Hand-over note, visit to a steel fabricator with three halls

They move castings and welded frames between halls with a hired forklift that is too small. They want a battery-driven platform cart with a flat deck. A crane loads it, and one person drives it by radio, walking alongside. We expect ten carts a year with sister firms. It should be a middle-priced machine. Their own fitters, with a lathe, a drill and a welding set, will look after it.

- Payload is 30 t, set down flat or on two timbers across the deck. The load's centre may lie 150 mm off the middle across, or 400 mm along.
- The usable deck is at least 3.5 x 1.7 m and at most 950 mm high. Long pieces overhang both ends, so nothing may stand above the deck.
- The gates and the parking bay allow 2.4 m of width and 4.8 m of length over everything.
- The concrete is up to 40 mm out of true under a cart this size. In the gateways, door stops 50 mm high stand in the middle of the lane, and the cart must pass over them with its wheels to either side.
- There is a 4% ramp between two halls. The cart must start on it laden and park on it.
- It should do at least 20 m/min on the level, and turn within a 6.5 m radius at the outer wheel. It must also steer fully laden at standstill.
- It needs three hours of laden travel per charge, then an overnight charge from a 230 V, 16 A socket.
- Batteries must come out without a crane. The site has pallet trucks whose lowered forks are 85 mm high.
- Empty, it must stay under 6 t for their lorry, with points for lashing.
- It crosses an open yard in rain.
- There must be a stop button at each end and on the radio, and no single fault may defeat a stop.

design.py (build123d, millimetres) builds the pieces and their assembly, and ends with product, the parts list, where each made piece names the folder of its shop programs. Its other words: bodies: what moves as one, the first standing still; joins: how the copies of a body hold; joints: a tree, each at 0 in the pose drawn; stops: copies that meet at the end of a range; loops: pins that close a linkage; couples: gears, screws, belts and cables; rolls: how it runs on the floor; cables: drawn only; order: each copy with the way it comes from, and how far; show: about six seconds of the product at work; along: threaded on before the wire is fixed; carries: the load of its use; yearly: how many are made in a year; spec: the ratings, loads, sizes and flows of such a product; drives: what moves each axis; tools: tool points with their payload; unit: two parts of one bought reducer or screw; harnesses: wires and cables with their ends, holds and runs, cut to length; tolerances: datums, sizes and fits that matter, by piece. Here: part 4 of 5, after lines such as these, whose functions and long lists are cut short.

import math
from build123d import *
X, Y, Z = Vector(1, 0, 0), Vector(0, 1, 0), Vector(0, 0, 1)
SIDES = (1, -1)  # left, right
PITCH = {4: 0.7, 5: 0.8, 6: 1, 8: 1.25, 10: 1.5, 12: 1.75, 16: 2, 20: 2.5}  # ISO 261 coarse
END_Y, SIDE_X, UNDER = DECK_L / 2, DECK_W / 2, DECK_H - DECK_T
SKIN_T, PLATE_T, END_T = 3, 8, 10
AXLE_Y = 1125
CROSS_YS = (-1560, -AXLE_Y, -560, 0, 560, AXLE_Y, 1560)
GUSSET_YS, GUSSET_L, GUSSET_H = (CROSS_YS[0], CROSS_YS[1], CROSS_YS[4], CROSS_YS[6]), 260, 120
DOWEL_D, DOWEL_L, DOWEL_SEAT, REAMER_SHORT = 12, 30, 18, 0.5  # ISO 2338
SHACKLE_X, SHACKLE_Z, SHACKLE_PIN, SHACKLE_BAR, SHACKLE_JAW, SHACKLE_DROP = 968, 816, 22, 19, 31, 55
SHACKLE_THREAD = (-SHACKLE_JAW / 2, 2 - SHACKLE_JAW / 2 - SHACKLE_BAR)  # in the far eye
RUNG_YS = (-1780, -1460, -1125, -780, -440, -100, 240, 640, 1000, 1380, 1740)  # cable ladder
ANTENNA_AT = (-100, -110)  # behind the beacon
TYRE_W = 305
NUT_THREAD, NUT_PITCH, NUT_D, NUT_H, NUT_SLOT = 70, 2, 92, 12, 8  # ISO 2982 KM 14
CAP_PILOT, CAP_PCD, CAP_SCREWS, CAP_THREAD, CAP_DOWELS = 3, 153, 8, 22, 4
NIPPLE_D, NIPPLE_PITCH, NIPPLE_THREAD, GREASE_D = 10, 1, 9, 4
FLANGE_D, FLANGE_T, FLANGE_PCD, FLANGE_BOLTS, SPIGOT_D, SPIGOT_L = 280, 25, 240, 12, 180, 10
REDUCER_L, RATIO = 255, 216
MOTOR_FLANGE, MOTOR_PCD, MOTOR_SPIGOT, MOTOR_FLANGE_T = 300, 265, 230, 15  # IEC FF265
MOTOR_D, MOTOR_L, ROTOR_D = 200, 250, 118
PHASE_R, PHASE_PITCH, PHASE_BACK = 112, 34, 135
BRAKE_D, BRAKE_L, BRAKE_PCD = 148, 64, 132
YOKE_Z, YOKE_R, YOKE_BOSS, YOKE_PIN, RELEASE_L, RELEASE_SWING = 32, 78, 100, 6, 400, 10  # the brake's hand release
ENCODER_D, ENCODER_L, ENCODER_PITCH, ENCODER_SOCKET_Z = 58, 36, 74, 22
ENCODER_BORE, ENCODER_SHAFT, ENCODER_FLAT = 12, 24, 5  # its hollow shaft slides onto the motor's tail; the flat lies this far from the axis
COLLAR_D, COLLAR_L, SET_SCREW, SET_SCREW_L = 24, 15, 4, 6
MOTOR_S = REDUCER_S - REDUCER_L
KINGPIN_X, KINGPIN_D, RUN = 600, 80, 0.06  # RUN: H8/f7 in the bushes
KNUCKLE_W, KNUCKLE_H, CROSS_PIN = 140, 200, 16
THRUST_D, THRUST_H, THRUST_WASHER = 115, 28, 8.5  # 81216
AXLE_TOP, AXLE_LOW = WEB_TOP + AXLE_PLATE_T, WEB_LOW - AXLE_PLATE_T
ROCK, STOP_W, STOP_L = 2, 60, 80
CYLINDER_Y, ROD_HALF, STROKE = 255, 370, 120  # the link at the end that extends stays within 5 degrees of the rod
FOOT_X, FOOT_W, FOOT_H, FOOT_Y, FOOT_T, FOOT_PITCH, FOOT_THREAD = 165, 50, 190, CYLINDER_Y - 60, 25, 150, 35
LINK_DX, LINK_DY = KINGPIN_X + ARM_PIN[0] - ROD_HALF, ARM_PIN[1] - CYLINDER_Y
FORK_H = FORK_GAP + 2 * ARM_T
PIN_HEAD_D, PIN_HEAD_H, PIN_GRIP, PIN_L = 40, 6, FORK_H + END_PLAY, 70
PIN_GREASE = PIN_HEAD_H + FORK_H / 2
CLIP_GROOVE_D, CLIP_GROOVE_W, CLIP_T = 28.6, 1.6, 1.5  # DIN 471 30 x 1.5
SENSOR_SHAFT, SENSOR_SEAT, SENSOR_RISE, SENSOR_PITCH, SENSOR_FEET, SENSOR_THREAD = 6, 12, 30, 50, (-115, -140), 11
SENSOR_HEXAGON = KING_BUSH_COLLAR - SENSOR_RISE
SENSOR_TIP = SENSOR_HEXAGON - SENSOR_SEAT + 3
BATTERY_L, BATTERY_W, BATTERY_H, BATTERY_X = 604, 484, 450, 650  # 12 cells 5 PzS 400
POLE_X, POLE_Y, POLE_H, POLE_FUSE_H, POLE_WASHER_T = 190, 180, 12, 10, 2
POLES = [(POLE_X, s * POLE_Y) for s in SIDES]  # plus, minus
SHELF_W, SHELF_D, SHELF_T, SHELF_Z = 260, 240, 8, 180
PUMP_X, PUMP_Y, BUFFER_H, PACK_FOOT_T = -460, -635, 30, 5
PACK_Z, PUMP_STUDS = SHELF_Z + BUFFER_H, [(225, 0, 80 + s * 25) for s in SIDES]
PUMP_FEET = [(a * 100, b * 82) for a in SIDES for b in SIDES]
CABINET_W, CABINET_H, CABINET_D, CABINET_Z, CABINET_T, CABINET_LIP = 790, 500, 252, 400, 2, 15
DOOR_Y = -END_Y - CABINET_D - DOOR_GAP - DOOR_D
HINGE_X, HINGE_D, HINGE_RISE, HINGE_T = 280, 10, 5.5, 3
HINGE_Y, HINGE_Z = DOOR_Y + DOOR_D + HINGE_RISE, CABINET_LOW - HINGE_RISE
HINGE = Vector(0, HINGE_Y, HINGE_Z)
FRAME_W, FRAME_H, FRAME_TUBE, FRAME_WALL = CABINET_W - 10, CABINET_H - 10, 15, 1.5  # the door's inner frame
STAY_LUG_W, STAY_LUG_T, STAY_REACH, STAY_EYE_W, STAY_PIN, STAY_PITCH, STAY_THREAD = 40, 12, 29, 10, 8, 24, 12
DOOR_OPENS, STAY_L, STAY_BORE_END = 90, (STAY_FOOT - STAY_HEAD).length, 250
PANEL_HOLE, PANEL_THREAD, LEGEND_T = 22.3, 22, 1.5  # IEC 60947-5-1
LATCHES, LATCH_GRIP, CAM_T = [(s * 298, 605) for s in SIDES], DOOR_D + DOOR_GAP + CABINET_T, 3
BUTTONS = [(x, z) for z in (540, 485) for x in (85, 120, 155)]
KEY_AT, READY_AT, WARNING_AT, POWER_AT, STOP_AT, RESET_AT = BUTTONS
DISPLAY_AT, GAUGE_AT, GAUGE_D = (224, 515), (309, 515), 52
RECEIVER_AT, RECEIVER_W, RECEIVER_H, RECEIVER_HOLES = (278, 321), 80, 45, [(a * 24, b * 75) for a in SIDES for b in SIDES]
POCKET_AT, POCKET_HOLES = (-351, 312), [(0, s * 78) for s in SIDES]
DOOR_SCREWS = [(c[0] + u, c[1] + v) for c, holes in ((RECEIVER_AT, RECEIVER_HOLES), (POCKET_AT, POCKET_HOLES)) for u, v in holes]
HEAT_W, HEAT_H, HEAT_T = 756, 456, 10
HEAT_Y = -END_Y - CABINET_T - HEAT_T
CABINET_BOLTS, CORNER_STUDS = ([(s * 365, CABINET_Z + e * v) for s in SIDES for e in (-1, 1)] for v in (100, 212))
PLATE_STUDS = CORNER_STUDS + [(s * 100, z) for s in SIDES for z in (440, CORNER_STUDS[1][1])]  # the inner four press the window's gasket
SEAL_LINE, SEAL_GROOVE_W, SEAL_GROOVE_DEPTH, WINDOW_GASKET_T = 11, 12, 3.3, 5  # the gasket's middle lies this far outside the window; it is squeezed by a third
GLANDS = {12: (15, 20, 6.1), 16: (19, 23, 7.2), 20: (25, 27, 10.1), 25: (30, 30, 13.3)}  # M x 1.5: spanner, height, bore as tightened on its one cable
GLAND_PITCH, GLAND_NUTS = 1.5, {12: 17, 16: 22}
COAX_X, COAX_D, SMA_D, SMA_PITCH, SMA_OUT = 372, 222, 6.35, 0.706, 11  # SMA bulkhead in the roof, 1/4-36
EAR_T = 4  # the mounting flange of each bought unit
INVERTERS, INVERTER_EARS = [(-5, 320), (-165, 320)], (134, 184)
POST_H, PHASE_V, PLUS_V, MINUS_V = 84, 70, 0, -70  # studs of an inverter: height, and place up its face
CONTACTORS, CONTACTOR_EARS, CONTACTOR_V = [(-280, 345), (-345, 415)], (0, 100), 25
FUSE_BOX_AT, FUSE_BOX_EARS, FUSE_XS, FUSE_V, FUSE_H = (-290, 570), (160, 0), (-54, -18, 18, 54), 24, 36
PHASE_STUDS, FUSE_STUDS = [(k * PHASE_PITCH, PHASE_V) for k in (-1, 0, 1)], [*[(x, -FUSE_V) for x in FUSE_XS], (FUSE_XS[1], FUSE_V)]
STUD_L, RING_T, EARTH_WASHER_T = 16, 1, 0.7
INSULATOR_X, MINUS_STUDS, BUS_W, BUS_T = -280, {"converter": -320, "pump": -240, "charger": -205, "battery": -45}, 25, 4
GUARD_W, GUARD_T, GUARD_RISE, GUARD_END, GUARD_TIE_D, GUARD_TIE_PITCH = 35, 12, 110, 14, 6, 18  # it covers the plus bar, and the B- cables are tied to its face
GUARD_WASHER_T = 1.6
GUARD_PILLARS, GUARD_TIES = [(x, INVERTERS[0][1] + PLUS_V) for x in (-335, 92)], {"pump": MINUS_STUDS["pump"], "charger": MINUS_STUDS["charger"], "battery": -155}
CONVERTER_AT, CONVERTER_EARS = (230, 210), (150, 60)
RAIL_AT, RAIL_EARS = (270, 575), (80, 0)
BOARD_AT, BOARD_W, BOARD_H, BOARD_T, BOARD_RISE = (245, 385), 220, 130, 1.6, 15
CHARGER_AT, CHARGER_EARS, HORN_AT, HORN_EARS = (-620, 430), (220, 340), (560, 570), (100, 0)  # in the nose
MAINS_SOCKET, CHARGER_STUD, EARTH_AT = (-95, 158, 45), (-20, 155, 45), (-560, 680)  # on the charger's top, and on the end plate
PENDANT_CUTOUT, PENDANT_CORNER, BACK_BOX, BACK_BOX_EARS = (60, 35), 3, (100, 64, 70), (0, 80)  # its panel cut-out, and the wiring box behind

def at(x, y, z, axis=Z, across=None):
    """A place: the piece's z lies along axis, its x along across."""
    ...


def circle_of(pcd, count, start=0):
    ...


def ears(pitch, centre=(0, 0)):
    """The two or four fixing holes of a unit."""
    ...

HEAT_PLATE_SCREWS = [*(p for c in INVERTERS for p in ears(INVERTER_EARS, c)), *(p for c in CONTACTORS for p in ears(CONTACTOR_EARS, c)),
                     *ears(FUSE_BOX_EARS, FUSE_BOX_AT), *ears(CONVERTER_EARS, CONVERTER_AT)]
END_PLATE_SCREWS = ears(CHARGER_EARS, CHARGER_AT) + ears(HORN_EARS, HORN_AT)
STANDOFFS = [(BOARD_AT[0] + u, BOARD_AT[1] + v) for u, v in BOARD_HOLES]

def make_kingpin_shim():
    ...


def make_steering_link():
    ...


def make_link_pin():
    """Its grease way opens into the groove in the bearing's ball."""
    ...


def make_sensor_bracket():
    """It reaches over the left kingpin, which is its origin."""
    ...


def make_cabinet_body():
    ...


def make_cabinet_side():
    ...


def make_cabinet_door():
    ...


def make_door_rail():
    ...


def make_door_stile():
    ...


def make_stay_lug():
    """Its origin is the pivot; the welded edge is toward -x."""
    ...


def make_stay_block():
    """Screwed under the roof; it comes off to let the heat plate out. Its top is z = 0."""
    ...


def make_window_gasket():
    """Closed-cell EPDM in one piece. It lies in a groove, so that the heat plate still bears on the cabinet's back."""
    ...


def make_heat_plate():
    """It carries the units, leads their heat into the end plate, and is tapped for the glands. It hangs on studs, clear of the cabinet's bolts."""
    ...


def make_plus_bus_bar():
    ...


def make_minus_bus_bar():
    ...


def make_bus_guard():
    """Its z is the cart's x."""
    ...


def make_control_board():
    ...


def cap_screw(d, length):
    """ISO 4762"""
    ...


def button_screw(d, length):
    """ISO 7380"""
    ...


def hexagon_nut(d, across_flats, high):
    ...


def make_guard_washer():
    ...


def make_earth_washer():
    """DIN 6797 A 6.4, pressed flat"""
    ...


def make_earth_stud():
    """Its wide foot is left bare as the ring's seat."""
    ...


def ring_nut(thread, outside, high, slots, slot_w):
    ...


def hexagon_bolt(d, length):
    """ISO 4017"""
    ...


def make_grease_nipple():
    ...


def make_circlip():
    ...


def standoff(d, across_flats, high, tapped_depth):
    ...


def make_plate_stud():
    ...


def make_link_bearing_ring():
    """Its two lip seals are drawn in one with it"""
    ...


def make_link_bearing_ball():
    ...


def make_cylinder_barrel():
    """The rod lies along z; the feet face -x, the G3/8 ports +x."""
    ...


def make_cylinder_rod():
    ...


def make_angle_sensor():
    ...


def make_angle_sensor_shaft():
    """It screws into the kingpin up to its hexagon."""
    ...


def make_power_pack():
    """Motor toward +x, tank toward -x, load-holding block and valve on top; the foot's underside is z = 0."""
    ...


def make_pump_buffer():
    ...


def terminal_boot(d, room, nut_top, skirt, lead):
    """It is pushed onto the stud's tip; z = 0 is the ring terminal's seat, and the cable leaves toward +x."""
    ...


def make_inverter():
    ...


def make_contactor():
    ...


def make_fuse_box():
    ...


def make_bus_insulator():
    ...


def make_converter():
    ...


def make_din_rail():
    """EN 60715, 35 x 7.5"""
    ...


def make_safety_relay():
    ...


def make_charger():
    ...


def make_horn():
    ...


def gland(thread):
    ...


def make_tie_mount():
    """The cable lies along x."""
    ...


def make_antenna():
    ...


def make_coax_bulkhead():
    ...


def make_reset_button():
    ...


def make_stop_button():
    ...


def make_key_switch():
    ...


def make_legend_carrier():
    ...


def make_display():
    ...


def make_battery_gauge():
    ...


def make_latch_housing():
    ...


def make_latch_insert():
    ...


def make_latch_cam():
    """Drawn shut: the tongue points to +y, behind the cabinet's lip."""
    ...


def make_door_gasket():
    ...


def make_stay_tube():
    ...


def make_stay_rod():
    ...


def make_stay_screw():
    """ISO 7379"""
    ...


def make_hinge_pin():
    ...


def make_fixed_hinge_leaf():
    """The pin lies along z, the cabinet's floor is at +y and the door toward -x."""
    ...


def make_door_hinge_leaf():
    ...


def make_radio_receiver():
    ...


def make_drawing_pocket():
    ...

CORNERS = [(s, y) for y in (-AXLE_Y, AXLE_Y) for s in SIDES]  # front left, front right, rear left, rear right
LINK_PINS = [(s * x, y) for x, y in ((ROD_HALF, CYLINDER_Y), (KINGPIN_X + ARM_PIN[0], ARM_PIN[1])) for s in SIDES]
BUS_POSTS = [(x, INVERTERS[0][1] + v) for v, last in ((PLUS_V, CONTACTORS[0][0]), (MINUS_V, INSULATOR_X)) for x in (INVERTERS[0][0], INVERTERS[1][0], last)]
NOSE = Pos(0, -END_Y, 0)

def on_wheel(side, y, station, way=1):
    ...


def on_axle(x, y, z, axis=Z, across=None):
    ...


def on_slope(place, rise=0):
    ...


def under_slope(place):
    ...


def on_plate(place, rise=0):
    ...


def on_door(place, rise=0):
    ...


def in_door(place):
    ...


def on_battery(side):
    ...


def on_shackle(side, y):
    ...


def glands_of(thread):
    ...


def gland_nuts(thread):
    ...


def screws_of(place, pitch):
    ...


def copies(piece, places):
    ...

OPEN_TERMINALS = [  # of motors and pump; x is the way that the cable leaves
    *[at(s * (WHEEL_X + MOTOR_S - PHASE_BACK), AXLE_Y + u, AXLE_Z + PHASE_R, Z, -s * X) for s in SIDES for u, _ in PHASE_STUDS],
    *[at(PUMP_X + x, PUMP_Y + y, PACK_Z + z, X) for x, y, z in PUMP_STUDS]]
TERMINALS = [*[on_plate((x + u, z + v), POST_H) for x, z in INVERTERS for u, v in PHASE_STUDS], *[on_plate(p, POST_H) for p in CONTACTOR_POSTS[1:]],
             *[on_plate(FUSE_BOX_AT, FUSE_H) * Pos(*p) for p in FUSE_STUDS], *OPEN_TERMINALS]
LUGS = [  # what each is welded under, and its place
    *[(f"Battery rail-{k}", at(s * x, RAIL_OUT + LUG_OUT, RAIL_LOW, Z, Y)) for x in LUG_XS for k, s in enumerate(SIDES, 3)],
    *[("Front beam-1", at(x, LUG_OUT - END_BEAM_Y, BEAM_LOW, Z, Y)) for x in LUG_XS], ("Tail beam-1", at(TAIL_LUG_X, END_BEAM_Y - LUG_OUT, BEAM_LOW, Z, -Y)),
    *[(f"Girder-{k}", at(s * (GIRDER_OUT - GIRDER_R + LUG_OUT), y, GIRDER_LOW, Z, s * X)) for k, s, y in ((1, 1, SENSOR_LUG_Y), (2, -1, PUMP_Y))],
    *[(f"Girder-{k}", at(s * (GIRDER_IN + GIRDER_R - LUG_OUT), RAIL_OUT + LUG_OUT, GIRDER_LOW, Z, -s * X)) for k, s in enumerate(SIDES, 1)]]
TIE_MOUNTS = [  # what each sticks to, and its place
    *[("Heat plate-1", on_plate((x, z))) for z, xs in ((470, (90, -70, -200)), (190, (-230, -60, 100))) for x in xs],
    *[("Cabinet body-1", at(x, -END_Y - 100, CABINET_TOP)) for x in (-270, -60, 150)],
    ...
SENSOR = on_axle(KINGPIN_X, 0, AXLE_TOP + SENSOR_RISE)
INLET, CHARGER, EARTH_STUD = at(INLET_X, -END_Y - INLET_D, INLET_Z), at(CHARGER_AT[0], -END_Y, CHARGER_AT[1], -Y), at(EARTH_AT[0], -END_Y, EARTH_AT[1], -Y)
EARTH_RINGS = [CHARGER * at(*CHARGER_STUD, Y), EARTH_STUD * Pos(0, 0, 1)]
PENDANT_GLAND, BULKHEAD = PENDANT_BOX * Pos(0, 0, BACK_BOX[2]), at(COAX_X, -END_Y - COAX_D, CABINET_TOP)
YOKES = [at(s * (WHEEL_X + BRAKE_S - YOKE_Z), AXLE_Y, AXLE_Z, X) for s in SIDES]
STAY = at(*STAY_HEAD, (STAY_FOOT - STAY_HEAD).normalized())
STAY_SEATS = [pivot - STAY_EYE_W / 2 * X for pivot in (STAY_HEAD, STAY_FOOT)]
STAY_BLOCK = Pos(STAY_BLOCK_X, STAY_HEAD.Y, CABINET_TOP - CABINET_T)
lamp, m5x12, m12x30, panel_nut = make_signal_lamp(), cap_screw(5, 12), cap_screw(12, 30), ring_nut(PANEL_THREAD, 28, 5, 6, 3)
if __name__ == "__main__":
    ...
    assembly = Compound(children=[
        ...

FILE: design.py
        *copies(make_kingpin_shim(), [on_axle(s * KINGPIN_X, 0, KNUCKLE_H / 2 + THRUST_H) for s in SIDES]),  # Kingpin shim
        on_axle(0, CYLINDER_Y, 0, X) * make_cylinder_barrel(),  # Steering cylinder barrel-1
        on_axle(0, CYLINDER_Y, 0, X) * make_cylinder_rod(),  # Steering cylinder rod-1
        *copies(cap_screw(20, 55), [on_axle(x, FOOT_Y + FOOT_T, z, Y) for x, z in ears((2 * FOOT_X, FOOT_PITCH))]),  # Cylinder bolt
        *copies(make_steering_link(), [on_axle(s * ROD_HALF, CYLINDER_Y, 0, Z, Vector(s * LINK_DX, LINK_DY)) for s in SIDES]),  # Steering link
        *copies(make_link_bearing_ring(), [on_axle(x, y, 0) for x, y in LINK_PINS]),  # Link bearing ring
        *copies(make_link_bearing_ball(), [on_axle(x, y, 0) for x, y in LINK_PINS]),  # Link bearing ball
        *copies(make_link_pin(), [on_axle(x, y, FORK_H / 2) for x, y in LINK_PINS]),  # Link pin
        *copies(make_grease_nipple(), [on_axle(x, y, PIN_GREASE) for x, y in LINK_PINS]),  # Grease nipple
        *copies(make_circlip(), [on_axle(x, y, FORK_H / 2 - PIN_GRIP - CLIP_T) for x, y in LINK_PINS]),  # Circlip
        on_axle(KINGPIN_X, 0, AXLE_TOP) * make_sensor_bracket(),  # Sensor bracket-1
        SENSOR * make_angle_sensor(),  # Steering encoder-1
        SENSOR * make_angle_sensor_shaft(),  # Steering encoder shaft-1
        *copies(m5x12, [on_axle(KINGPIN_X + x, 0, AXLE_TOP + SKIN_T) for x in SENSOR_FEET] + screws_of(SENSOR, (SENSOR_PITCH, 0))),  # Sensor screw
        at(PUMP_X, PUMP_Y, SHELF_Z + BUFFER_H) * make_power_pack(),  # Power pack-1
        *copies(make_pump_buffer(), [at(PUMP_X + x, PUMP_Y + y, SHELF_Z) for x, y in PUMP_FEET]),  # Rubber mount
        *copies(cap_screw(8, 12), [at(PUMP_X + x, PUMP_Y + y, PACK_Z + PACK_FOOT_T) for x, y in PUMP_FEET]),  # Mount screw
        *copies(hexagon_nut(8, 13, 6.8), [at(PUMP_X + x, PUMP_Y + y, SHELF_Z - SHELF_T, -Z) for x, y in PUMP_FEET]),  # Mount nut

        NOSE * make_cabinet_body(),  # Cabinet body-1
        *copies(make_cabinet_side(), [at(s * (CABINET_W / 2 - CABINET_T), -END_Y - CABINET_D / 2, CABINET_Z, s * X) for s in SIDES]),  # Cabinet side
        on_plate((0, 0), -HEAT_T) * make_heat_plate(),  # Heat plate-1
        on_plate((0, 0), SEAL_GROOVE_DEPTH - WINDOW_GASKET_T - HEAT_T) * make_window_gasket(),  # Window gasket-1
        *copies(cap_screw(8, 12), [on_plate(p, -HEAT_T) for p in CABINET_BOLTS]),  # Cabinet bolt
        *copies(make_plate_stud(), [on_plate(p, 12) for p in PLATE_STUDS]),  # Plate stud
        *copies(hexagon_nut(8, 13, 6.8), [on_plate(p) for p in PLATE_STUDS]),  # Plate nut
        *copies(make_inverter(), [on_plate(p) for p in INVERTERS]),  # Inverter
        *copies(make_contactor(), [on_plate(p) for p in CONTACTORS]),  # Contactor
        on_plate(FUSE_BOX_AT) * make_fuse_box(),  # Fuse box-1
        on_plate(CONVERTER_AT) * make_converter(),  # Converter-1
        *copies(m5x12, [on_plate(p, EAR_T) for p in HEAT_PLATE_SCREWS]),  # Unit screw
        on_plate(BUS_POSTS[-1]) * make_bus_insulator(),  # Bus insulator-1
        on_plate((0, BUS_POSTS[0][1]), POST_H) * make_plus_bus_bar(),  # Plus bus bar-1
        on_plate((0, BUS_POSTS[-1][1]), POST_H) * make_minus_bus_bar(),  # Minus bus bar-1
        *copies(hexagon_bolt(8, 20), [at(x, HEAT_Y - POST_H, BUS_POSTS[-1][1], Y) for x in MINUS_STUDS.values()]),  # Bus stud
        *copies(hexagon_nut(8, 13, 6.8), [on_plate(p, POST_H + BUS_T) for p in BUS_POSTS]),  # Bus nut
        *copies(hexagon_nut(8, 13, 6.8), [place * Pos(0, 0, RING_T) for place in TERMINALS]),  # Terminal nut
        *copies(hexagon_nut(8, 13, 6.8), [on_plate((x, BUS_POSTS[-1][1]), POST_H + BUS_T + RING_T) for x in MINUS_STUDS.values()]),  # Stud nut
        *copies(standoff(8, 13, GUARD_RISE, 14), [on_plate(p) for p in GUARD_PILLARS]),  # Guard pillar
        at(0, HEAT_Y - GUARD_RISE - GUARD_T / 2, BUS_POSTS[0][1], X) * make_bus_guard(),  # Bus guard-1
        *copies(make_guard_washer(), [on_plate(p, GUARD_RISE + GUARD_T) for p in GUARD_PILLARS]),  # Guard washer
        *copies(hexagon_bolt(8, 25), [on_plate(p, GUARD_RISE + GUARD_T + GUARD_WASHER_T) for p in GUARD_PILLARS]),  # Guard screw
        *copies(hexagon_nut(10, 16, 8.4), [on_battery(s) * Pos(*p, BATTERY_H + POLE_H + RING_T + washer) for s in SIDES for p, washer in zip(POLES, (POLE_WASHER_T, 0))]),  # Pole nut
        *copies(terminal_boot(10, 31, 12, 27, 18), [on_battery(s) * at(*p, BATTERY_H + POLE_H, Z, -e * Y) for s in SIDES for p, e in zip(POLES, SIDES)]),  # Pole boot
        *copies(terminal_boot(8, 20, 9, 0, 14), OPEN_TERMINALS),  # Terminal boot
        on_plate(RAIL_AT) * make_din_rail(),  # DIN rail-1
        *copies(button_screw(4, 8), [on_plate(p, 1) for p in ears(RAIL_EARS, RAIL_AT)]),  # Rail screw
        on_plate(RAIL_AT) * make_safety_relay(),  # Safety relay-1
        *copies(standoff(4, 7, BOARD_RISE, 9), [on_plate(p) for p in STANDOFFS]),  # Standoff
        on_plate(BOARD_AT, BOARD_RISE) * make_control_board(),  # Control board-1
        *copies(button_screw(4, 8), [on_plate(p, BOARD_RISE + BOARD_T) for p in STANDOFFS]),  # Board screw
        *copies(gland(12), glands_of(12)),  # Gland M12
        *copies(gland(16), glands_of(16)),  # Gland M16
        *copies(gland(20), glands_of(20)),  # Gland M20
        *copies(gland(25), glands_of(25)),  # Gland M25
        *copies(hexagon_nut(16, GLAND_NUTS[16], 5), gland_nuts(16) + [under_slope(ANTENNA_AT)]),  # Gland nut M16
        *copies(hexagon_nut(12, GLAND_NUTS[12], 5), gland_nuts(12)),  # Gland nut M12
        on_slope(ANTENNA_AT) * make_antenna(),  # Antenna-1
        BULKHEAD * make_coax_bulkhead(),  # Coax bulkhead-1
        BULKHEAD * at(0, 0, -CABINET_T, -Z) * hexagon_nut(SMA_D, 8, 2),  # Bulkhead nut-1
        CHARGER * make_charger(),  # Charger-1
        EARTH_STUD * make_earth_stud(),  # Earth stud-1
        *copies(make_earth_washer(), [place * Pos(0, 0, RING_T) for place in EARTH_RINGS]),  # Earth washer
        *copies(hexagon_nut(6, 10, 5.2), [place * Pos(0, 0, RING_T + EARTH_WASHER_T) for place in EARTH_RINGS]),  # Earth nut
        at(HORN_AT[0], -END_Y, HORN_AT[1], -Y) * make_horn(),  # Horn-1
        *copies(m5x12, [at(x, -END_Y - EAR_T, z, -Y) for x, z in END_PLATE_SCREWS]),  # End plate screw

        on_door((0, 0)) * make_cabinet_door(),  # Cabinet door-1
        *copies(make_fixed_hinge_leaf(), [at(s * HINGE_X, HINGE_Y, HINGE_Z, X) for s in SIDES]),  # Fixed hinge leaf
        *copies(make_door_hinge_leaf(), [at(s * HINGE_X, HINGE_Y, HINGE_Z, X) for s in SIDES]),  # Door hinge leaf
        *copies(make_hinge_pin(), [at(s * HINGE_X, HINGE_Y, HINGE_Z, X) for s in SIDES]),  # Hinge pin
        *copies(make_door_rail(), [at(0, DOOR_Y + CABINET_T + FRAME_TUBE / 2, CABINET_Z + s * (FRAME_H - FRAME_TUBE) / 2, X) for s in SIDES]),  # Door rail
        *copies(make_door_stile(), [at(s * (FRAME_W - FRAME_TUBE) / 2, DOOR_Y + CABINET_T + FRAME_TUBE / 2, CABINET_Z) for s in SIDES]),  # Door stile
        in_door((0, CABINET_Z)) * Pos(0, 0, FRAME_TUBE) * make_door_gasket(),  # Door gasket-1
        at(*STAY_SEATS[1], -X, Y) * make_stay_lug(),  # Stay lug-1
        STAY_BLOCK * make_stay_block(),  # Stay block-1
        *copies(m5x12, [STAY_BLOCK * Pos(*p, CABINET_T) for p in ears((0, STAY_PITCH))]),  # Block screw
        *copies(make_stay_screw(), [at(*seat, X) for seat in STAY_SEATS]),  # Stay screw
        STAY * make_stay_tube(),  # Stay tube-1
        STAY * make_stay_rod(),  # Stay rod-1
        *copies(make_latch_housing(), [on_door(p) for p in LATCHES]),  # Latch housing
        *copies(make_latch_insert(), [on_door(p) for p in LATCHES]),  # Latch insert
        *copies(make_latch_cam(), [on_door(p) for p in LATCHES]),  # Latch cam
        *copies(m5x12, [in_door(p) * Pos(0, 0, LATCH_GRIP + CAM_T + 1 - CABINET_T) for p in LATCHES]),  # Cam screw
        *copies(make_legend_carrier(), [on_door(p) for p in BUTTONS]),  # Legend carrier
        on_door(KEY_AT, LEGEND_T) * make_key_switch(),  # Key switch-1
        *copies(lamp, [on_door(p, LEGEND_T) for p in (READY_AT, POWER_AT)]),  # White lamp
        on_door(WARNING_AT, LEGEND_T) * lamp,  # Amber lamp-1
        on_door(STOP_AT, LEGEND_T) * make_stop_button(),  # Stop button-1
        on_door(RESET_AT, LEGEND_T) * make_reset_button(),  # Reset button-1
        on_door(DISPLAY_AT) * make_display(),  # Display-1
        *copies(panel_nut, [in_door(p) for p in (*BUTTONS, *LATCHES, DISPLAY_AT)]),  # Panel nut
        on_door(GAUGE_AT) * make_battery_gauge(),  # Charge gauge-1
        in_door(GAUGE_AT) * ring_nut(GAUGE_D, 64, 8, 6, 5),  # Gauge nut-1
        in_door(RECEIVER_AT) * make_radio_receiver(),  # Radio receiver-1
        in_door(POCKET_AT) * make_drawing_pocket(),  # Drawing pocket-1
        *copies(button_screw(4, 10), [on_door(p) for p in DOOR_SCREWS]),  # Door screw
        *copies(make_tie_mount(), [place for _, place in TIE_MOUNTS]),  # Tie mount
    ])


# Pieces

YELLOW, GREY = "#f7c400 paint", "#c2d1d3 paint"
S355, S235, ALLOY = "structural steel S355", "mild steel S235", "alloy steel 42CrMo4"


def made(material, finish, *names):
    return {name: {"folder": name.lower().replace(" ", "_"), "material": material, "finish": finish} for name in names}


def bought(what, material, finish, grams, *threads, **more):
    return {"bought": what, "material": material, "finish": finish, "grams": grams, **({"threads": list(threads)} if threads else {}), **more}


def standard(what, *names, finish="zinc steel"):
    return {name: {"bought": what, "finish": finish} for name in names}


def thread(male, d, z0, z1, place=(0, 0), pitch=None):
    return {"male": male, "d": d, "pitch": pitch or PITCH[d], "from": [*place, z0], "to": [*place, z1]}


def studs(d, seats, way=Z):
    return [{"male": True, "d": d, "pitch": PITCH[d], "from": list(seat), "to": list(Vector(seat) + STUD_L * way)} for seat in seats]


TYRE = "press-on polyurethane tyre 559 x 305 - 406.4 on a steel band, 93 Shore A, 11900 kg"
REDUCER = "three-stage planetary reducer 216:1, 4300 N m rated, 5500 N m peak, hollow output splined 54 x 1 to order, oil bath"
MOTOR = "AC induction traction motor 48 V 7 kW, 3100 rpm, 21.5 N m, with winding sensor"
BRAKE = "spring-applied holding brake 20 N m, 24 V 40 W, bore 25, with flange, latching hand release and Deutsch socket"
ENCODER = "incremental hollow-shaft encoder 58 mm, bore 12, 64 pulses, with a through contact for the winding sensor"
CYLINDER = "through-rod hydraulic steering cylinder 100/50 x 240, screwed fork ends for 30 mm pins, 180 bar"  # toe is set at the forks, drawn in one with the rod
ANGLE_SENSOR = "touchless absolute rotary encoder 36 mm, magnet on an M6 stem, 5 V, 0.5 to 4.5 V"
BATTERY = "lead-acid traction battery 24 V 400 Ah in a steel tray, with watering kit"
BEACON, TAIL_BEACON = "amber LED beacon 24 V 3 W with guard", "low amber LED beacon 24 V 3 W"
TRANSMITTER = "radio transmitter with two hold-to-run sticks, stop button and neck strap"
SOCKET = "heavy-duty connector 10 B with 18 contacts, bulkhead housing with lever and bridged hood"
STOP_STATION = "emergency stop station 40 mm, twist release, 2 NC"
SHACKLE = "screw-pin bow shackle 19 mm, 4.75 t"
CONNECTOR = "battery connector pair SB350, blue, 350 A"
MAINS_INLET = "surface inlet IEC 60309, 230 V 16 A 2P+E, with watertight cap and cord grip"
DOOR_STAY, LATCH = "oil damper stay with eyes 6/15, stroke 200, with end stop", "quarter-turn enclosure latch, grip 22"
BEARINGS = {"Inner": "taper roller bearing 32220, 100 x 180 x 49", "Outer": "taper roller bearing 32215, 75 x 130 x 33.25",
            "Thrust": "cylindrical roller thrust bearing 81216 with two shaft washers, 80 x 115 x 28", "Link": "spherical plain bearing GE30ES-2RS, 30 x 47 x 22, sealed both sides, greased through its bore"}
BARREL = thread(True, PANEL_THREAD, 0, -18, pitch=1.5)

PIECES = {
    **made(S355, YELLOW, "Deck", "Left edge beam", "Right edge beam", "Front beam", "Tail beam", "Girder", "Inner cross member", "Outer cross member", "Gusset",
           "End rib", "Lifting rib", "End plate", "Drive bulkhead", "Drive bracket", "Trunnion hanger", "Rock stop", "Battery rail", "Rail hanger", "Bay bar",
           "Wheel rim", "Outer wheel disc", "Inner wheel disc", "Wheel hub", "Lower axle plate", "Upper axle plate", "Axle web", "Axle end web", "Trunnion boss",
           "Cylinder block", "Steering stop", "Steering arm", "Mirrored steering arm", "Arm flange", "Steering link", "Keeper plate", "Hanger knee", "Axle rib"),
    **made(S235, YELLOW, "Left corner cover", "Right corner cover", "Corner filler", "Skirt post", "Skirt tab", "Cable rung", "Cable lug", "Connector plate",
           "Pump shelf", "Inlet shelf", "Front skirt", "Rear skirt", "Tail skirt", "Nose shell", "Nose top", "Nose head", "Nose jamb", "Mirrored nose jamb",
           "Charging hatch", "Cradle side", "Cradle floor", "Cradle end"),
    **made(ALLOY, YELLOW, "Knuckle", "Half shaft"),
    **made("steel C45", YELLOW, "Hub cap"),
    **made(ALLOY, "blackened steel", "Drive spindle", "Link pin"),
    **made(ALLOY, "ground steel", "Kingpin", "Trunnion pin"),
    **made("phosphor bronze", "bronze", "Kingpin bush", "Trunnion bush"),
    **made(S235, "zinc steel", "Sensor bracket", "Stay block"),
    **made("stainless steel 304", "stainless steel", "Kingpin shim", "Trunnion shim"),
    **made("aluminium 5052-H32", "black paint", "Name plate", "Rating plate"),
    **made("steel DC01", GREY, "Cabinet body", "Cabinet side", "Cabinet door"),
    **made(S235, GREY, "Door rail", "Door stile", "Stay lug"),
    **made("aluminium 6061-T6", "aluminium", "Heat plate"),
    **made("copper", "tin", "Plus bus bar", "Minus bus bar"),
    **made("phenolic laminate", "#6b3f22 plastic", "Bus guard"),
    **made("foam", "black foam", "Window gasket"),
    **made("FR4", "green", "Control board"),

    # screws are fitted with medium thread lock, except on terminals and in plastics; socket cap screws are class 12.9, M12 at 120 N m and M20 at 580
    **standard("ISO7380 M4x8", "Rail screw", "Board screw"),
    **standard("ISO7380 M4x10", "Door screw"),
    **standard("ISO7380 M8x12", "Skirt screw", "Blanking screw"),
    **standard("ISO7380 M10x16", "Nose screw"),
    **standard("ISO4762 M5x12", "Beacon screw", "Box screw", "Connector screw", "Encoder screw", "Sensor screw", "Unit screw", "End plate screw", "Cam screw", "Block screw",
               "Inlet screw", "Back box screw"),
    **standard("ISO4762 M4x12", "Socket screw"),
    **standard("ISO4762 M6x80", "Brake screw"),
    **standard("ISO4026 M4x6", "Set screw", finish="blackened steel"),
    **standard("ISO4762 M8x12", "Mount screw", "Cabinet bolt"),
    **standard("ISO4762 M12x30", "Motor screw", "Keeper screw"),
    **standard("ISO4762 M12x30", "Cap screw", finish=YELLOW),
    **standard("ISO4762 M20x50", "Arm bolt"),
    **standard("ISO4762 M20x55", "Cylinder bolt"),
    **standard("ISO4762 M20x90", "Spindle bolt"),
    **standard("ISO4017 M16x35", "Bar bolt"),
    **standard("ISO4032 M8", "Bus nut", "Mount nut", "Terminal nut", "Stud nut", "Plate nut"),
    **standard("ISO4032 M6", "Earth nut"),
    **standard("ISO4032 M10", "Pole nut"),
    **standard("ISO4017 M8x20", "Bus stud"),  # run in by hand from behind the bar, so that head and nut clamp bar and lug
    **standard("ISO4017 M8x25", "Guard screw"),
    **standard("ISO7089 M8", "Guard washer"),
    **standard("ROD M8x35", "Plate stud"),
    **standard(f"ISO2338 {DOWEL_D}x{DOWEL_L}", "Drive dowel", "Arm dowel", "Cradle peg", finish="ground steel"),
    **{f"Weld nut M{d}": bought(f"hexagon weld nut M{d}, DIN 929", S235, "bare steel", d - 3, thread(False, d, 0, high)) for d, high in ((5, 4), (6, 5), (8, 6.5))},
    "Earth stud": bought("earthing weld stud M6 x 16 with a wide flange, steel 4.8, copper plated", S235, "copper plated steel", 4, thread(True, 6, 2, STUD_L)),
    "Earth washer": bought("toothed lock washer DIN 6797 A 6.4", "spring steel", "zinc steel", 0.3),
    "Stay screw": bought("shoulder screw 8 x 10, M6, ISO 7379, 12.9", "alloy steel 12.9", "blackened steel", 11, thread(True, 6, 0, -11)),
    "Hinge pin": bought("grooved pin 5 x 60", "free-cutting steel 11SMnPb30", "zinc steel", 9),
    "Grease nipple": bought("cone-head lubricating nipple M10x1", "zinc steel", "zinc steel", 6, thread(True, NIPPLE_D, -5.5, 0, pitch=NIPPLE_PITCH)),
    "Spring pin": bought("spring pin ISO 8752 16 x 140", "spring steel", "blackened steel", 130),
    "Circlip": bought("shaft circlip DIN 471 30 x 1.5, groove 28.6 x 1.6", "spring steel", "blackened spring steel", 3.2, flexible=True),
    "Hub lock nut": bought("slotted bearing nut KM 14, M70x2", "steel C45", "bright steel", 240, thread(False, NUT_THREAD, 0, NUT_H, pitch=NUT_PITCH)),
    "Tab washer": bought("tab washer MB 14", "steel DC01", "bright steel", 32),
    "Hatch knob": bought("wing screw M6 x 12 with plastic grip", "steel", "black plastic", 7, thread(True, 6, 0, -12)),
    "Standoff": bought("hexagon standoff M4 x 15, male-female", "brass", "nickel", 5, thread(True, 4, 0, -8), thread(False, 4, BOARD_RISE, BOARD_RISE - 9)),

    "Guard pillar": bought("hexagon standoff M8 x 110, male-female", "free-cutting steel 11SMnPb30", "zinc steel", 125, thread(True, 8, 0, -8), thread(False, 8, GUARD_RISE, GUARD_RISE - 14)),
    "Shackle bow": bought(SHACKLE, "steel C45", "zinc steel", 780, thread(False, SHACKLE_PIN, *SHACKLE_THREAD, pitch=2.5)),
    "Shackle pin": bought(SHACKLE, "steel C45", "dark blue paint", 260, thread(True, SHACKLE_PIN, *SHACKLE_THREAD, pitch=2.5)),

    "Tyre": bought(TYRE, "polyurethane", "#6e5c30 plastic", 35000),
    "Tyre band": bought(TYRE, S235, "#54492a paint", 37000),
    **{f"{kind} bearing {part}": bought(BEARINGS[kind], "bearing steel 100Cr6", "ground steel", grams) for kind, part, grams in (
        ("Inner", "cup", 1600), ("Inner", "rollers", 1250), ("Inner", "cone", 2100), ("Outer", "cup", 550), ("Outer", "rollers", 400), ("Outer", "cone", 750),
        ("Thrust", "washer", 340), ("Thrust", "rollers", 560), ("Link", "ring", 80), ("Link", "ball", 80))},
    "Hub seal": bought("rotary shaft seal 120 x 180 x 12, type A, nbr", "rubber NBR", "black rubber", 240),
    "Thrust seal": bought("kingpin dust seal 115 x 125 x 25, nbr", "rubber NBR", "black rubber", 40),
    "Reducer case": bought(REDUCER, "ductile iron", "dark grey paint", 55000, *[thread(False, 20, 0, -32, p) for p in circle_of(FLANGE_PCD, FLANGE_BOLTS)],
                           *[thread(False, 12, -REDUCER_L, 18 - REDUCER_L, p) for p in circle_of(MOTOR_PCD, 4, 45)]),
    "Reducer output": bought(REDUCER, "case-hardening steel 16MnCr5", "bright steel", 28000),
    "Reducer input": bought(REDUCER, "case-hardening steel 16MnCr5", "bright steel", 650),
    "Motor stator": bought(MOTOR, "steel", "black paint", 35500, *[thread(False, 6, -MOTOR_L, 20 - MOTOR_L, p) for p in circle_of(BRAKE_PCD, 3, 60)],
                           *studs(8, [(PHASE_R, u, -PHASE_BACK) for u, _ in PHASE_STUDS], X)),
    "Motor rotor": bought(MOTOR, "steel", "bright steel", 13700),
    "Brake body": bought(BRAKE, S235, "zinc steel", 4930, *[thread(False, 5, BRAKE_L, BRAKE_L - 11, p) for p in ears((0, ENCODER_PITCH))]),
    "Brake disc": bought(BRAKE, "steel hub, aluminium disc with linings", "black linings", 415),
    "Brake yoke": bought(BRAKE, S235, "zinc steel", 130, {**thread(False, 10, 0, 0), "from": [YOKE_BOSS, 0, 0], "to": [YOKE_BOSS - 15, 0, 0]}),
    "Release handle": bought("gear lever handle 12 x 400, M10, with ball knob", "steel C45", "zinc steel", 380, thread(True, 10, 0, -12)),
    "Encoder body": bought(ENCODER, "aluminium", "aluminium", 210),
    "Encoder disc": bought(ENCODER, "stainless steel 303", "bright steel", 65,
                           {**thread(False, SET_SCREW, 0, 0), "from": [COLLAR_D / 2, 0, COLLAR_L / 2], "to": [ENCODER_BORE / 2, 0, COLLAR_L / 2]}),
    "Steering cylinder barrel": bought(CYLINDER, "steel", "black paint", 19500),
    "Steering cylinder rod": bought(CYLINDER, "steel, hard chromed", "chrome", 14500),
    "Steering encoder": bought(ANGLE_SENSOR, "aluminium", "black plastic", 90),
    "Steering encoder shaft": bought(ANGLE_SENSOR, "stainless steel 303", "bright steel", 20, thread(True, SENSOR_SHAFT, SENSOR_HEXAGON, SENSOR_TIP)),
    "Power pack": bought("hydraulic power pack 48 V 2 kW, 8 l/min, with tank, filter, 125 bar relief, proportional and load-holding valves", "steel", "dark grey paint", 22000,
                         *studs(8, PUMP_STUDS, X)),
    "Rubber mount": bought("rubber buffer mount 40 x 30 M8, stud 23 mm and tapped hole", "zinc steel plates on rubber", "black rubber", 87,
                           thread(True, 8, 0, -23), thread(False, 8, BUFFER_H, BUFFER_H - 8)),

    "Battery": bought(BATTERY, "steel", "#25282a paint", 320000, *studs(10, [(*p, BATTERY_H + POLE_H) for p in POLES])),
    "Pole fuse": bought("terminal fuse 58 V 300 A for an M10 pole", "ceramic", "black plastic", 15),
    "Pole boot": bought("insulating boot for an M10 battery terminal", "rubber EPDM", "black rubber", 22),
    "Terminal boot": bought("insulating boot for an M8 stud terminal", "rubber NBR", "black rubber", 8),
    "Watering hose": bought(BATTERY, "PVC", "#aab0ac plastic", 35),
    "Flow indicator": bought(BATTERY, "PC", "#c0281e plastic", 30),
    "Water coupling": bought(BATTERY, "POM", "white plastic", 5),
    "Battery connector": bought(CONNECTOR, "PC", "#2468c8 plastic", 150),
    "Battery plug": bought(CONNECTOR, "PC", "#2468c8 plastic", 150),
    "Inverter": bought("AC traction inverter 48 V 250 A with CAN and inrush limiter", "aluminium", "dark grey plastic", 2800, *studs(8, [(*p, POST_H) for p in ((0, PLUS_V), (0, MINUS_V), *PHASE_STUDS)])),
    "Contactor": bought("DC contactor 48 V 250 A, coil 24 V 12 W, with mirror contact", "PBT-GF30 V0", "black plastic", 600, *studs(8, [(0, s * CONTACTOR_V, POST_H) for s in SIDES])),
    "Fuse box": bought("fuse box 58 V with links of 63, 10, 50 and 250 A", "PBT-GF30 V0", "black plastic", 420, *studs(8, [(*p, FUSE_H) for p in FUSE_STUDS])),
    "Converter": bought("DC-DC converter 48 V to 24 V 240 W with remote on", "aluminium", "aluminium", 600),
    "Bus insulator": bought("stand-off insulator M8, 84 high", "PBT-GF30 V0", "#8c2a1e plastic", 110, thread(True, 8, 0, -9), *studs(8, [(0, 0, POST_H)])),
    "DIN rail": bought("top-hat rail EN 60715 35 x 7.5, 100 long", "zinc steel", "zinc steel", 35),
    "Safety relay": bought("two-channel safety relay 24 V, three 8 A safety contacts, monitored reset", "PA6 V0", "yellow plastic", 190),
    "Charger": bought("on-board charger 230 V to 48 V 40 A, isolated, with fused C20 inlet and drive interlock", "aluminium", "dark grey paint", 7500, *studs(6, [CHARGER_STUD], Y)),
    "Mains inlet": bought(MAINS_INLET, "PA6 V0", "#2468c8 plastic", 190),
    "Inlet cap": bought(MAINS_INLET, "PA6 V0", "#2468c8 plastic", 30),
    "Horn": bought("electronic horn 24 V 6 W", "ABS", "black plastic", 180),
    "Tie mount": bought("self-adhesive cable tie mount 28 x 28", "PA6", "white plastic", 2),
    "Antenna": bought("puck antenna 433 MHz, M16 stud", "ASA", "black plastic", 45, thread(True, 16, 0, -12, pitch=GLAND_PITCH)),
    "Coax bulkhead": bought("SMA bulkhead adapter, jack to jack, sealed", "brass", "nickel", 5, thread(True, SMA_D, 0, -SMA_OUT, pitch=SMA_PITCH)),
    "Bulkhead nut": bought("SMA panel nut 1/4-36", "brass", "nickel", 0.5, thread(False, SMA_D, 0, 2, pitch=SMA_PITCH)),
    "Pendant back box": bought("die-cast open-back box 100 x 64 x 70 with gasket, entry M16", "aluminium A380", "#8f9a9c paint", 340,
                               thread(False, 16, BACK_BOX[2], BACK_BOX[2] - 8, pitch=GLAND_PITCH)),
    **{f"Gland M{d}": bought(f"cable gland M{d} x 1.5, nylon, IP68", "PA6", "light grey plastic", d - 8, thread(True, d, 0, -8, pitch=GLAND_PITCH)) for d in GLANDS},
    **{f"Gland nut M{d}": bought(f"lock nut M{d} x 1.5, nylon", "PA6", "light grey plastic", 2, thread(False, d, 0, 5, pitch=GLAND_PITCH)) for d in GLAND_NUTS},
    "Pendant gland": bought("cable gland M16 x 1.5, nylon, IP68", "PA6", "light grey plastic", 8, thread(True, 16, 0, -8, pitch=GLAND_PITCH)),
    "Fixed hinge leaf": bought("outer leaf of a loose-pin weld-on hinge 10 x 60", S235, GREY, 36),
    "Door hinge leaf": bought("inner leaf of a loose-pin weld-on hinge 10 x 60", S235, GREY, 20),
    "Door gasket": bought("self-adhesive EPDM foam tape 10 x 4.5", "foam", "black foam", 16),
    "Stay tube": bought(DOOR_STAY, "steel", "black paint", 160),
    "Stay rod": bought(DOOR_STAY, "steel", "chrome", 75),
    "Latch housing": bought(LATCH, "zinc", "black paint", 60, BARREL),
    "Latch insert": bought(LATCH, "zinc", "black paint", 25, thread(False, 5, 0.2 - LATCH_GRIP - CAM_T, 12 - LATCH_GRIP)),
    "Latch cam": bought("cam for a quarter-turn latch, 39 long, square 8, with lead-in ramps", "zinc steel", "zinc steel", 22),
    "Legend carrier": bought("legend carrier 30 x 50 for 22 mm devices", "PA6", "black plastic", 1),
    "Key switch": bought("one-piece key switch for a 22 mm hole, off and on, 60 V 2 A", "PA6", "#2a3550 plastic", 55, BARREL),
    "White lamp": bought("signal lamp 22 mm, LED, 24 V, white", "PA6", "white plastic", 18, BARREL),
    "Amber lamp": bought("signal lamp 22 mm, LED, 24 V, amber", "PA6", "#ff8c1a plastic", 18, BARREL),
    "Stop button": bought("emergency stop button 22 mm, head 30, twist release, 2 NC", "PA6", "#e01820 plastic", 35, BARREL),
    "Reset button": bought("push button 22 mm, momentary, flush, 1 NO", "PA6", "black plastic", 22, BARREL),
    "Display": bought("CAN display 2.8 inch with five keys, 24 V 2 W, M22 centre fixing", "PC", "black plastic", 170, BARREL),
    "Panel nut": bought("ring nut M22 x 1.5", "PA6", "grey plastic", 3, thread(False, PANEL_THREAD, 0, 5, pitch=1.5)),
    "Charge gauge": bought("CAN charge gauge and hour meter 52 mm, 24 V 1 W", "PC", "black plastic", 80, thread(True, GAUGE_D, 0, -20, pitch=1.5)),
    "Gauge nut": bought("ring nut M52 x 1.5", "PA6", "black plastic", 9, thread(False, GAUGE_D, 0, 8, pitch=1.5)),
    "Radio receiver": bought("radio receiver 24 V 4 W with CAN, two stop contacts and SMA socket", "PA6-GF30", "dark grey plastic", 450, *[thread(False, 4, 0, 9, p) for p in RECEIVER_HOLES]),
    "Drawing pocket": bought("wiring plan pocket A5", "PS", "light grey plastic", 180, *[thread(False, 4, 0, 9, p) for p in POCKET_HOLES]),
    "Tail beacon base": bought(TAIL_BEACON, "PC", "black plastic", 90),
    "Tail beacon lens": bought(TAIL_BEACON, "PC", "#f09a10 plastic", 35),
    "Beacon base": bought(BEACON, "PC", "white plastic", 110),
    "Beacon lens": bought(BEACON, "PC", "#f09a10 plastic", 40),
    "Beacon guard": bought(BEACON, S235, "black paint", 220),
    "Emergency stop box": bought(STOP_STATION, "PC", "yellow plastic", 140),
    "Emergency stop mushroom": bought(STOP_STATION, "PA6", "#e01820 plastic", 20),
    "Pendant socket": bought(SOCKET, "aluminium A380", "#8f9a9c paint", 220),
    "Socket lever": bought(SOCKET, "PC", "black plastic", 30),
    "Bridging plug": bought(SOCKET, "aluminium A380", "#8f9a9c paint", 210),
    "Handset": bought(TRANSMITTER, "PA6", "#ff7a08 plastic", 950),
    "Handset sticks": bought(TRANSMITTER, "PA6", "black plastic", 60),
    "Handset strap": bought(TRANSMITTER, "webbing", "black plastic", 60),
}


# Bodies, joins and order. Of a pair, the odd copy is the left one.

def some(piece, *numbers):
    return [f"{piece}-{k}" for k in numbers]


def lot(piece, count, which=1):
    """The first, second, ... lot of so many copies."""
    return some(piece, *range((which - 1) * count + 1, which * count + 1))


def each(number, *pieces):
    return [f"{piece}-{number}" for piece in pieces]


def join(kind, these, *others):
    """Joins these copies to each list of others, which is taken in turn and repeated."""
    return [[a, those[k % len(those)], kind] for those in others for k, a in enumerate(these)]


def put(names, way=None, travel=300):
    return {"put": names, **({"from": list(way), "travel": travel} if way else {})}


def led(names, *moves):
    return {"put": names, "path": [list(move) for move in moves]}


HANDS = ((1, "left", 1), (2, "right", -1))
WHEELS = [f"{hand} {end} wheel" for end in ("front", "rear") for hand in ("left", "right")]
DECK, GIRDERS, EDGE_BEAMS, AXLE_WEBS = ["Deck-1"], lot("Girder", 2), each(1, "Left edge beam", "Right edge beam"), lot("Axle web", 2)
CORNER_COVERS = ["Left corner cover-1", "Right corner cover-1", "Right corner cover-2", "Left corner cover-2"]
BEACON_PARTS = ("Beacon base", "Beacon lens", "Beacon guard")
PANEL_DEVICES = ["Key switch-1", "White lamp-1", "Amber lamp-1", "White lamp-2", "Stop button-1", "Reset button-1"]

BODIES = {
    "frame": DECK,
    "axle": [*each(1, "Lower axle plate", "Upper axle plate", "Trunnion boss", "Steering cylinder barrel", "Sensor bracket", "Steering encoder"),
             *(c for k in (1, 2) for c in each(k, "Axle web", "Axle end web", "Axle rib", "Cylinder block", "Steering stop", "Trunnion bush", "Thrust bearing washer", "Kingpin shim")),
             *lot("Kingpin bush", 4), *lot("Cylinder bolt", 4), *lot("Sensor screw", 4), *lot("Weld nut M5", 2, 2)],
    "steering rod": ["Steering cylinder rod-1", *lot("Link pin", 2), *lot("Circlip", 2), *lot("Link bearing ball", 2), *some("Grease nipple", 10, 11)],
    "door": [*each(1, "Cabinet door", "Display", "Charge gauge", "Gauge nut", "Radio receiver", "Drawing pocket"), *PANEL_DEVICES, *lot("Legend carrier", 6),
             *lot("Panel nut", 9), *lot("Door screw", 6), *lot("Door hinge leaf", 2), *lot("Latch housing", 2), *some("Tie mount", 12, 13, 14),
             *lot("Door rail", 2), *lot("Door stile", 2), "Door gasket-1", "Stay lug-1", "Stay screw-2"],
    "stay tube": ["Stay tube-1"],
    "stay rod": ["Stay rod-1"],
}
for k, hand, s in HANDS:
    BODIES[f"{hand} link"] = [f"Steering link-{k}", *some("Link bearing ring", k, k + 2)]
    BODIES[f"{hand} knuckle"] = [*each(k, "Knuckle", "Kingpin", "Spring pin", "Thrust bearing rollers", "Inner bearing cone", "Outer bearing cone", "Hub lock nut"),
                                 *each(k, "Tab washer", "Thrust seal", "Arm flange", "Steering arm", "Mirrored steering arm"), *lot("Arm dowel", 2, k), *lot("Arm bolt", 4, k),
                                 *some("Grease nipple", k + 4, k + 6, k + 11), *each(k + 2, "Link pin", "Circlip", "Link bearing ball")]
    BODIES[f"{hand} rotor"] = each(k, "Motor rotor", "Reducer input", "Brake disc", "Encoder disc", "Set screw")
    BODIES[f"{hand} brake release"] = each(k, "Brake yoke", "Release handle")
    BODIES[f"{hand} latch"] = each(k, "Latch insert", "Latch cam", "Cam screw")
    BODIES[f"{hand} front wheel"] = [f"Hub cap-{k}"]
    BODIES[f"{hand} rear wheel"] = each(k, "Half shaft", "Reducer output") + lot("Drive dowel", CAP_DOWELS, k)
for k, wheel in enumerate(WHEELS, 1):
    BODIES[wheel] += [*each(k, "Tyre", "Tyre band", "Wheel rim", "Outer wheel disc", "Inner wheel disc", "Wheel hub", "Inner bearing cup", "Outer bearing cup",
                            "Inner bearing rollers", "Outer bearing rollers", "Hub seal", "Grease nipple"), *lot("Cap screw", CAP_SCREWS, k)]
    BODIES[f"shackle {k}"] = each(k, "Shackle bow", "Shackle pin")
BODIES["left knuckle"].append("Steering encoder shaft-1")

JOINS = [  # MAG fillets, stitched at the deck and dressed flush behind the nose; studs are discharge-welded, nuts projection-welded
    *join("weld", GIRDERS + EDGE_BEAMS + ["End plate-1"], DECK),
    *join("weld", each(1, "Front beam", "Tail beam"), DECK, *[[c] for c in GIRDERS + EDGE_BEAMS]),
    *join("weld", ["End plate-1"], ["Front beam-1"]),
    *join("weld", lot("Inner cross member", len(CROSS_YS)), DECK, GIRDERS[:1], GIRDERS[1:]),
    *join("weld", lot("Outer cross member", 2 * len(CROSS_YS)), DECK, GIRDERS, EDGE_BEAMS),
    *join("weld", lot("Gusset", 2 * len(GUSSET_YS)), GIRDERS, [f"Outer cross member-{2 * CROSS_YS.index(y) + k}" for y in GUSSET_YS for k in (1, 2)]),
    *join("weld", lot("End rib", 4) + lot("Lifting rib", 4) + lot("Skirt post", 8) + lot("Skirt tab", 4) + lot("Rail hanger", 4) + lot("Corner filler", 4), EDGE_BEAMS),
    *join("weld", some("Skirt post", 9, 10, 11), ["Tail beam-1"]),
    *join("weld", CORNER_COVERS, lot("Corner filler", 4), some("Skirt post", 1, 2, 7, 8), ["End plate-1", "End plate-1", "Skirt post-11", "Skirt post-9"]),
    *join("weld", lot("Cable rung", len(RUNG_YS)) + lot("Drive bulkhead", 2) + lot("Trunnion hanger", 2), GIRDERS[:1], GIRDERS[1:]),
    *join("weld", lot("Drive bulkhead", 2), DECK),
    *join("weld", lot("Drive bracket", 2), ["Drive bulkhead-1"], ["Drive bulkhead-2"], lot("Outer cross member", 2, 6)),
    *join("weld", lot("Rock stop", 2), GIRDERS),
    *join("weld", lot("Hanger knee", 4), GIRDERS, some("Trunnion hanger", 1, 1, 2, 2)),
    *join("weld", ["Inlet shelf-1"], ["End plate-1"]),
    *join("weld", lot("Battery rail", 4), GIRDERS, lot("Rail hanger", 4)),
    *join("weld", lot("Cable lug", len(LUGS)), [copy for copy, _ in LUGS]),
    *join("weld", lot("Connector plate", 2), some("Skirt post", 5, 6)),
    *join("weld", ["Pump shelf-1"], ["Outer cross member-6"]),
    *join("weld", each(1, "Nose top", "Nose jamb", "Mirrored nose jamb"), ["Nose shell-1"], ["Nose head-1"]),
    *join("weld", lot("Cradle side", 4), lot("Cradle floor", 2)),
    *join("weld", lot("Cradle end", 4), lot("Cradle floor", 2), lot("Cradle side", 2), lot("Cradle side", 2, 2)),
    *join("weld", lot("Bay bar", 2), lot("Cradle end", 2, 2)),
    *join("weld", lot("Outer wheel disc", 4) + lot("Inner wheel disc", 4), lot("Wheel hub", 4), lot("Wheel rim", 4)),
    *join("weld", AXLE_WEBS + lot("Axle end web", 2), ["Lower axle plate-1"], ["Upper axle plate-1"]),
    *join("weld", lot("Axle end web", 2) + ["Trunnion boss-1"], AXLE_WEBS[:1], AXLE_WEBS[1:]),
    *join("weld", lot("Axle rib", 2), ["Upper axle plate-1"]),  # the axle is welded at 150 C, and stress-relieved before it is bored
    *join("weld", lot("Cylinder block", 2) + lot("Steering stop", 2), AXLE_WEBS[1:]),
    *join("weld", lot("Steering arm", 2) + lot("Mirrored steering arm", 2), lot("Arm flange", 2)),
    *join("weld", lot("Cabinet side", 2) + lot("Fixed hinge leaf", 2), ["Cabinet body-1"]),
    *join("weld", lot("Door hinge leaf", 2) + lot("Door rail", 2) + lot("Door stile", 2) + ["Stay lug-1"], ["Cabinet door-1"]),
    *join("weld", lot("Door stile", 2), ["Door rail-1"], ["Door rail-2"]),
    *join("weld", ["Stay lug-1"], ["Door stile-2"]),
    *join("weld", lot("Weld nut M5", 2) + lot("Weld nut M8", 2) + ["Weld nut M6-1"], ["Nose top-1"]),
    *join("weld", lot("Weld nut M5", 2, 2), ["Sensor bracket-1"]),
    *join("weld", ["End plate-1"], ["Earth stud-1"]),
    *join("press", lot("Hinge pin", 2), lot("Fixed hinge leaf", 2)),  # gripped by the ridges of its grooves, which aren't drawn
    *join("press", lot("Tyre band", 4), lot("Wheel rim", 4)),  # the band is sold about 0.8 under its seat, and is drawn stretched
    *join("press", lot("Inner bearing cup", 4) + lot("Outer bearing cup", 4) + lot("Hub seal", 4), lot("Wheel hub", 4)),
    *join("press", lot("Trunnion bush", 2), ["Trunnion boss-1"]),
    *join("press", lot("Kingpin bush", 4), 2 * ["Lower axle plate-1"] + 2 * ["Upper axle plate-1"]),
    *join("press", lot("Spring pin", 2), lot("Knuckle", 2), lot("Kingpin", 2)),  # drawn closed to the hole's size
    *join("press", lot("Link bearing ring", 4), lot("Steering link", 2)),
    *join("press", lot("Watering hose", 2), lot("Battery", 2), lot("Flow indicator", 2)),  # pushed over barbs, which aren't drawn
    *join("press", lot("Water coupling", 4), [*lot("Watering hose", 2), *lot("Flow indicator", 2)]),
    *join("press", lot("Drive dowel", 2 * CAP_DOWELS), CAP_DOWELS * ["Wheel hub-3"] + CAP_DOWELS * ["Wheel hub-4"]),
    *join("press", lot("Arm dowel", 4), some("Knuckle", 1, 1, 2, 2)),
    *join("press", lot("Cradle peg", 8), some("Battery rail", 1, 1, 2, 2, 3, 3, 4, 4)),
    *join("press", lot("Thrust seal", 2), lot("Thrust bearing rollers", 2)),
    *join("press", lot("Pole boot", 4), some("Battery", 1, 1, 2, 2)),
    *join("press", lot("Terminal boot", 8), some("Motor stator", 1, 1, 1, 2, 2, 2) + 2 * ["Power pack-1"]),
    *join("snap", ["Safety relay-1"], ["DIN rail-1"]),
    *join("glue", lot("Name plate", 2) + lot("Rating plate", 2), EDGE_BEAMS),  # foam tape
    *join("glue", lot("Tie mount", len(TIE_MOUNTS)), [copy for copy, _ in TIE_MOUNTS]),
    *join("glue", lot("Door rail", 2) + lot("Door stile", 2), ["Door gasket-1"]),
    *join("glue", ["Window gasket-1"], ["Heat plate-1"]),  # by its adhesive back
    *join("rests", lot("Battery", 2), lot("Cradle floor", 2)),
    *join("rests", ["Handset-1"], DECK),
]


def hinge(name, on, moves, place, axis, **more):
    return {"name": name, "type": "hinge", "on": on, "moves": moves, "at": list(place.position), "axis": list(axis), **more}


JOINTS = [
    hinge("rocking", "frame", "axle", on_axle(0, 0, 0), Y, range=[-ROCK, ROCK], holds_by="load"),
    {"name": "steering", "type": "slide", "on": "axle", "moves": "steering rod", "at": list(on_axle(0, CYLINDER_Y, 0).position), "axis": list(X), "range": [-STROKE, STROKE]},
    # the latches hold the door shut, and it hangs on its stay when open
    hinge("door", "frame", "door", Pos(HINGE), X, range=[0, DOOR_OPENS], holds_by="hand", after={"left latch": 90, "right latch": 90}),
    hinge("stay", "frame", "stay tube", STAY, X),
    {"name": "stay stroke", "type": "slide", "on": "stay tube", "moves": "stay rod", "at": list((STAY * Pos(0, 0, STAY_BORE_END)).position), "axis": list(STAY.z_axis.direction)},
]
for k, hand, s in HANDS:
    JOINTS += [
        hinge(f"{hand} kingpin", "axle", f"{hand} knuckle", on_axle(s * KINGPIN_X, 0, 0), Z),  # outer wheel 26 degrees, inner 30
        hinge(f"{hand} link", "steering rod", f"{hand} link", on_axle(*LINK_PINS[k - 1], 0), Z),
        hinge(f"{hand} front wheel", f"{hand} knuckle", f"{hand} front wheel", on_wheel(s, -AXLE_Y, TYRE_W / 2), X),
        hinge(f"{hand} rear wheel", "frame", f"{hand} rear wheel", on_wheel(s, AXLE_Y, TYRE_W / 2), X),
        hinge(f"{hand} rotor", "frame", f"{hand} rotor", on_wheel(s, AXLE_Y, MOTOR_S), X),
        # for towing, reached with the tail skirt off
        hinge(f"{hand} brake release", "frame", f"{hand} brake release", YOKES[k - 1], -s * Z, range=[0, RELEASE_SWING], holds_by=each(k, "Brake body", "Brake yoke")),
        hinge(f"{hand} latch", "door", f"{hand} latch", on_door(LATCHES[k - 1]), -s * Y, range=[0, 90], holds_by=each(k, "Latch housing", "Latch insert")),
    ]
JOINTS += [hinge(f"shackle {k}", "frame", f"shackle {k}", on_shackle(s, y), -s * Y, slack=True) for k, (s, y) in enumerate(CORNERS, 1)]


def group(name, *steps):
    return {"group": name, "steps": list(steps)}


def frame_order():
    """The frame is welded upside down on the deck."""
    from_below = [GIRDERS, lot("Inner cross member", len(CROSS_YS)), lot("Outer cross member", 2 * len(CROSS_YS)), each(1, "Front beam", "Tail beam"), EDGE_BEAMS,
                  lot("Gusset", 2 * len(GUSSET_YS)), lot("Cable rung", len(RUNG_YS)), lot("Drive bulkhead", 2), lot("Drive bracket", 2), lot("Rock stop", 2),
                  lot("Trunnion hanger", 2), lot("Hanger knee", 4), lot("Rail hanger", 4), *[[f"@rail {k}"] for k in range(1, 5)], lot("Cable lug", len(LUGS)), ["Pump shelf-1"],
                  lot("Skirt post", 11) + lot("Skirt tab", 4), lot("Connector plate", 2), ["End plate-1"], lot("Corner filler", 4), CORNER_COVERS]
    rails = [group(f"rail {k}", put([f"Battery rail-{k}"]), put(lot("Cradle peg", 2, k), Z, 40)) for k in range(1, 5)]
    return [*rails, put(DECK), *[put(names, -Z, 800) for names in from_below], *[put(some("End rib", k, k + 2) + some("Lifting rib", k, k + 2), s * X, 100) for k, _, s in HANDS],
            put(each(1, "Earth stud", "Inlet shelf"), -Y, 50)]


def axle_order():
    aside = [group(name, *steps) for k, hand, s in HANDS for name, *steps in (
        (f"{hand} fork", put([f"Arm flange-{k}"]), put([f"Steering arm-{k}"], Y), put([f"Mirrored steering arm-{k}"], Y)),
        (f"{hand} knuckle", put([f"Knuckle-{k}"]), put(lot("Arm dowel", 2, k), Y, 40), put([f"@{hand} fork"], Y, 40), put(lot("Arm bolt", 4, k), Y)),
        (f"{hand} thrust bearing", put(each(k, "Thrust bearing rollers", "Thrust bearing washer")), put([f"Thrust seal-{k}"], -Z, 40)),
        (f"{hand} link", put([f"Steering link-{k}"]), *[put(each(n, "Link bearing ring", "Link bearing ball"), Z, 40) for n in (k, k + 2)]))]
    aside.append(group("sensor bracket", put(["Sensor bracket-1"]), put(lot("Weld nut M5", 2, 2), -Z, 50)))
    steps = [put(["Lower axle plate-1"]), put(AXLE_WEBS, Z), put(["Trunnion boss-1"], -Y), put(lot("Axle end web", 2), Z), put(["Upper axle plate-1"], Z), put(lot("Axle rib", 2), Z),
             put(lot("Cylinder block", 2) + lot("Steering stop", 2), Y), put(some("Kingpin bush", 3, 4), Z, 160), *[put([f"Trunnion bush-{k}"], -s * Y, 180) for k, _, s in HANDS],
             put(each(1, "Steering cylinder barrel", "Steering cylinder rod"), Y), put(lot("Cylinder bolt", 4), Y, 100)]
    for k, hand, s in HANDS:
        steps += [led([f"Kingpin bush-{k}"], 75 * Z, s * 200 * X), put([f"@{hand} knuckle"], s * X),
                  put([f"@{hand} thrust bearing"], s * X), put([f"Kingpin shim-{k}"], s * X), put([f"Kingpin-{k}"], Z, 470), put([f"Spring pin-{k}"], -Y, 200),
                  put([f"@{hand} link"], Y), put(some("Link pin", k, k + 2), Z, 340), put(some("Circlip", k, k + 2), -Z, 150)]
    steps += [put(some("Grease nipple", 5, 6, 10, 11, 12, 13), Z, 260), put(some("Grease nipple", 7, 8), -Z, 30), put(["@sensor bracket"], Z, 120),
              put(each(1, "Steering encoder", "Steering encoder shaft"), Z, 120), put(lot("Sensor screw", 4), Z, 120)]
    return [*aside, group("axle", *steps), put(["@axle"], -Z, 600), put(lot("Trunnion shim", 2), -Z), put(["Trunnion pin-1"], -Y, 320), put(["Keeper plate-1"], -Y, 60),
            put(lot("Keeper screw", 4) + ["Grease nipple-9"], -Y, 60)]


def drive_order(k, hand, s):
    return [group(f"{hand} drive", put(each(k, "Reducer case", "Reducer output", "Reducer input")), put(each(k, "Motor stator", "Motor rotor"), -s * X, 80),
                  put(lot("Motor screw", 4, k), -s * X), put(each(k, "Brake body", "Brake disc", "Brake yoke"), -s * X, 120), put(lot("Brake screw", 3, k), -s * X, 120),
                  put(each(k, "Encoder body", "Encoder disc"), -s * X, 60), put(lot("Encoder screw", 2, k), -s * X, 60), put([f"Set screw-{k}"], Z, 100),
                  put(some("Terminal nut", *range(12 + 3 * k, 15 + 3 * k)), Z, 60), put(lot("Terminal boot", 3, k), Z, 60)),
            led([f"@{hand} drive"], -s * 20 * X, -500 * Z), led([f"Release handle-{k}"], 150 * Y, -400 * Z),
            put([f"Drive spindle-{k}"], s * X, 350), put(lot("Spindle bolt", FLANGE_BOLTS, k), s * X, 400)]
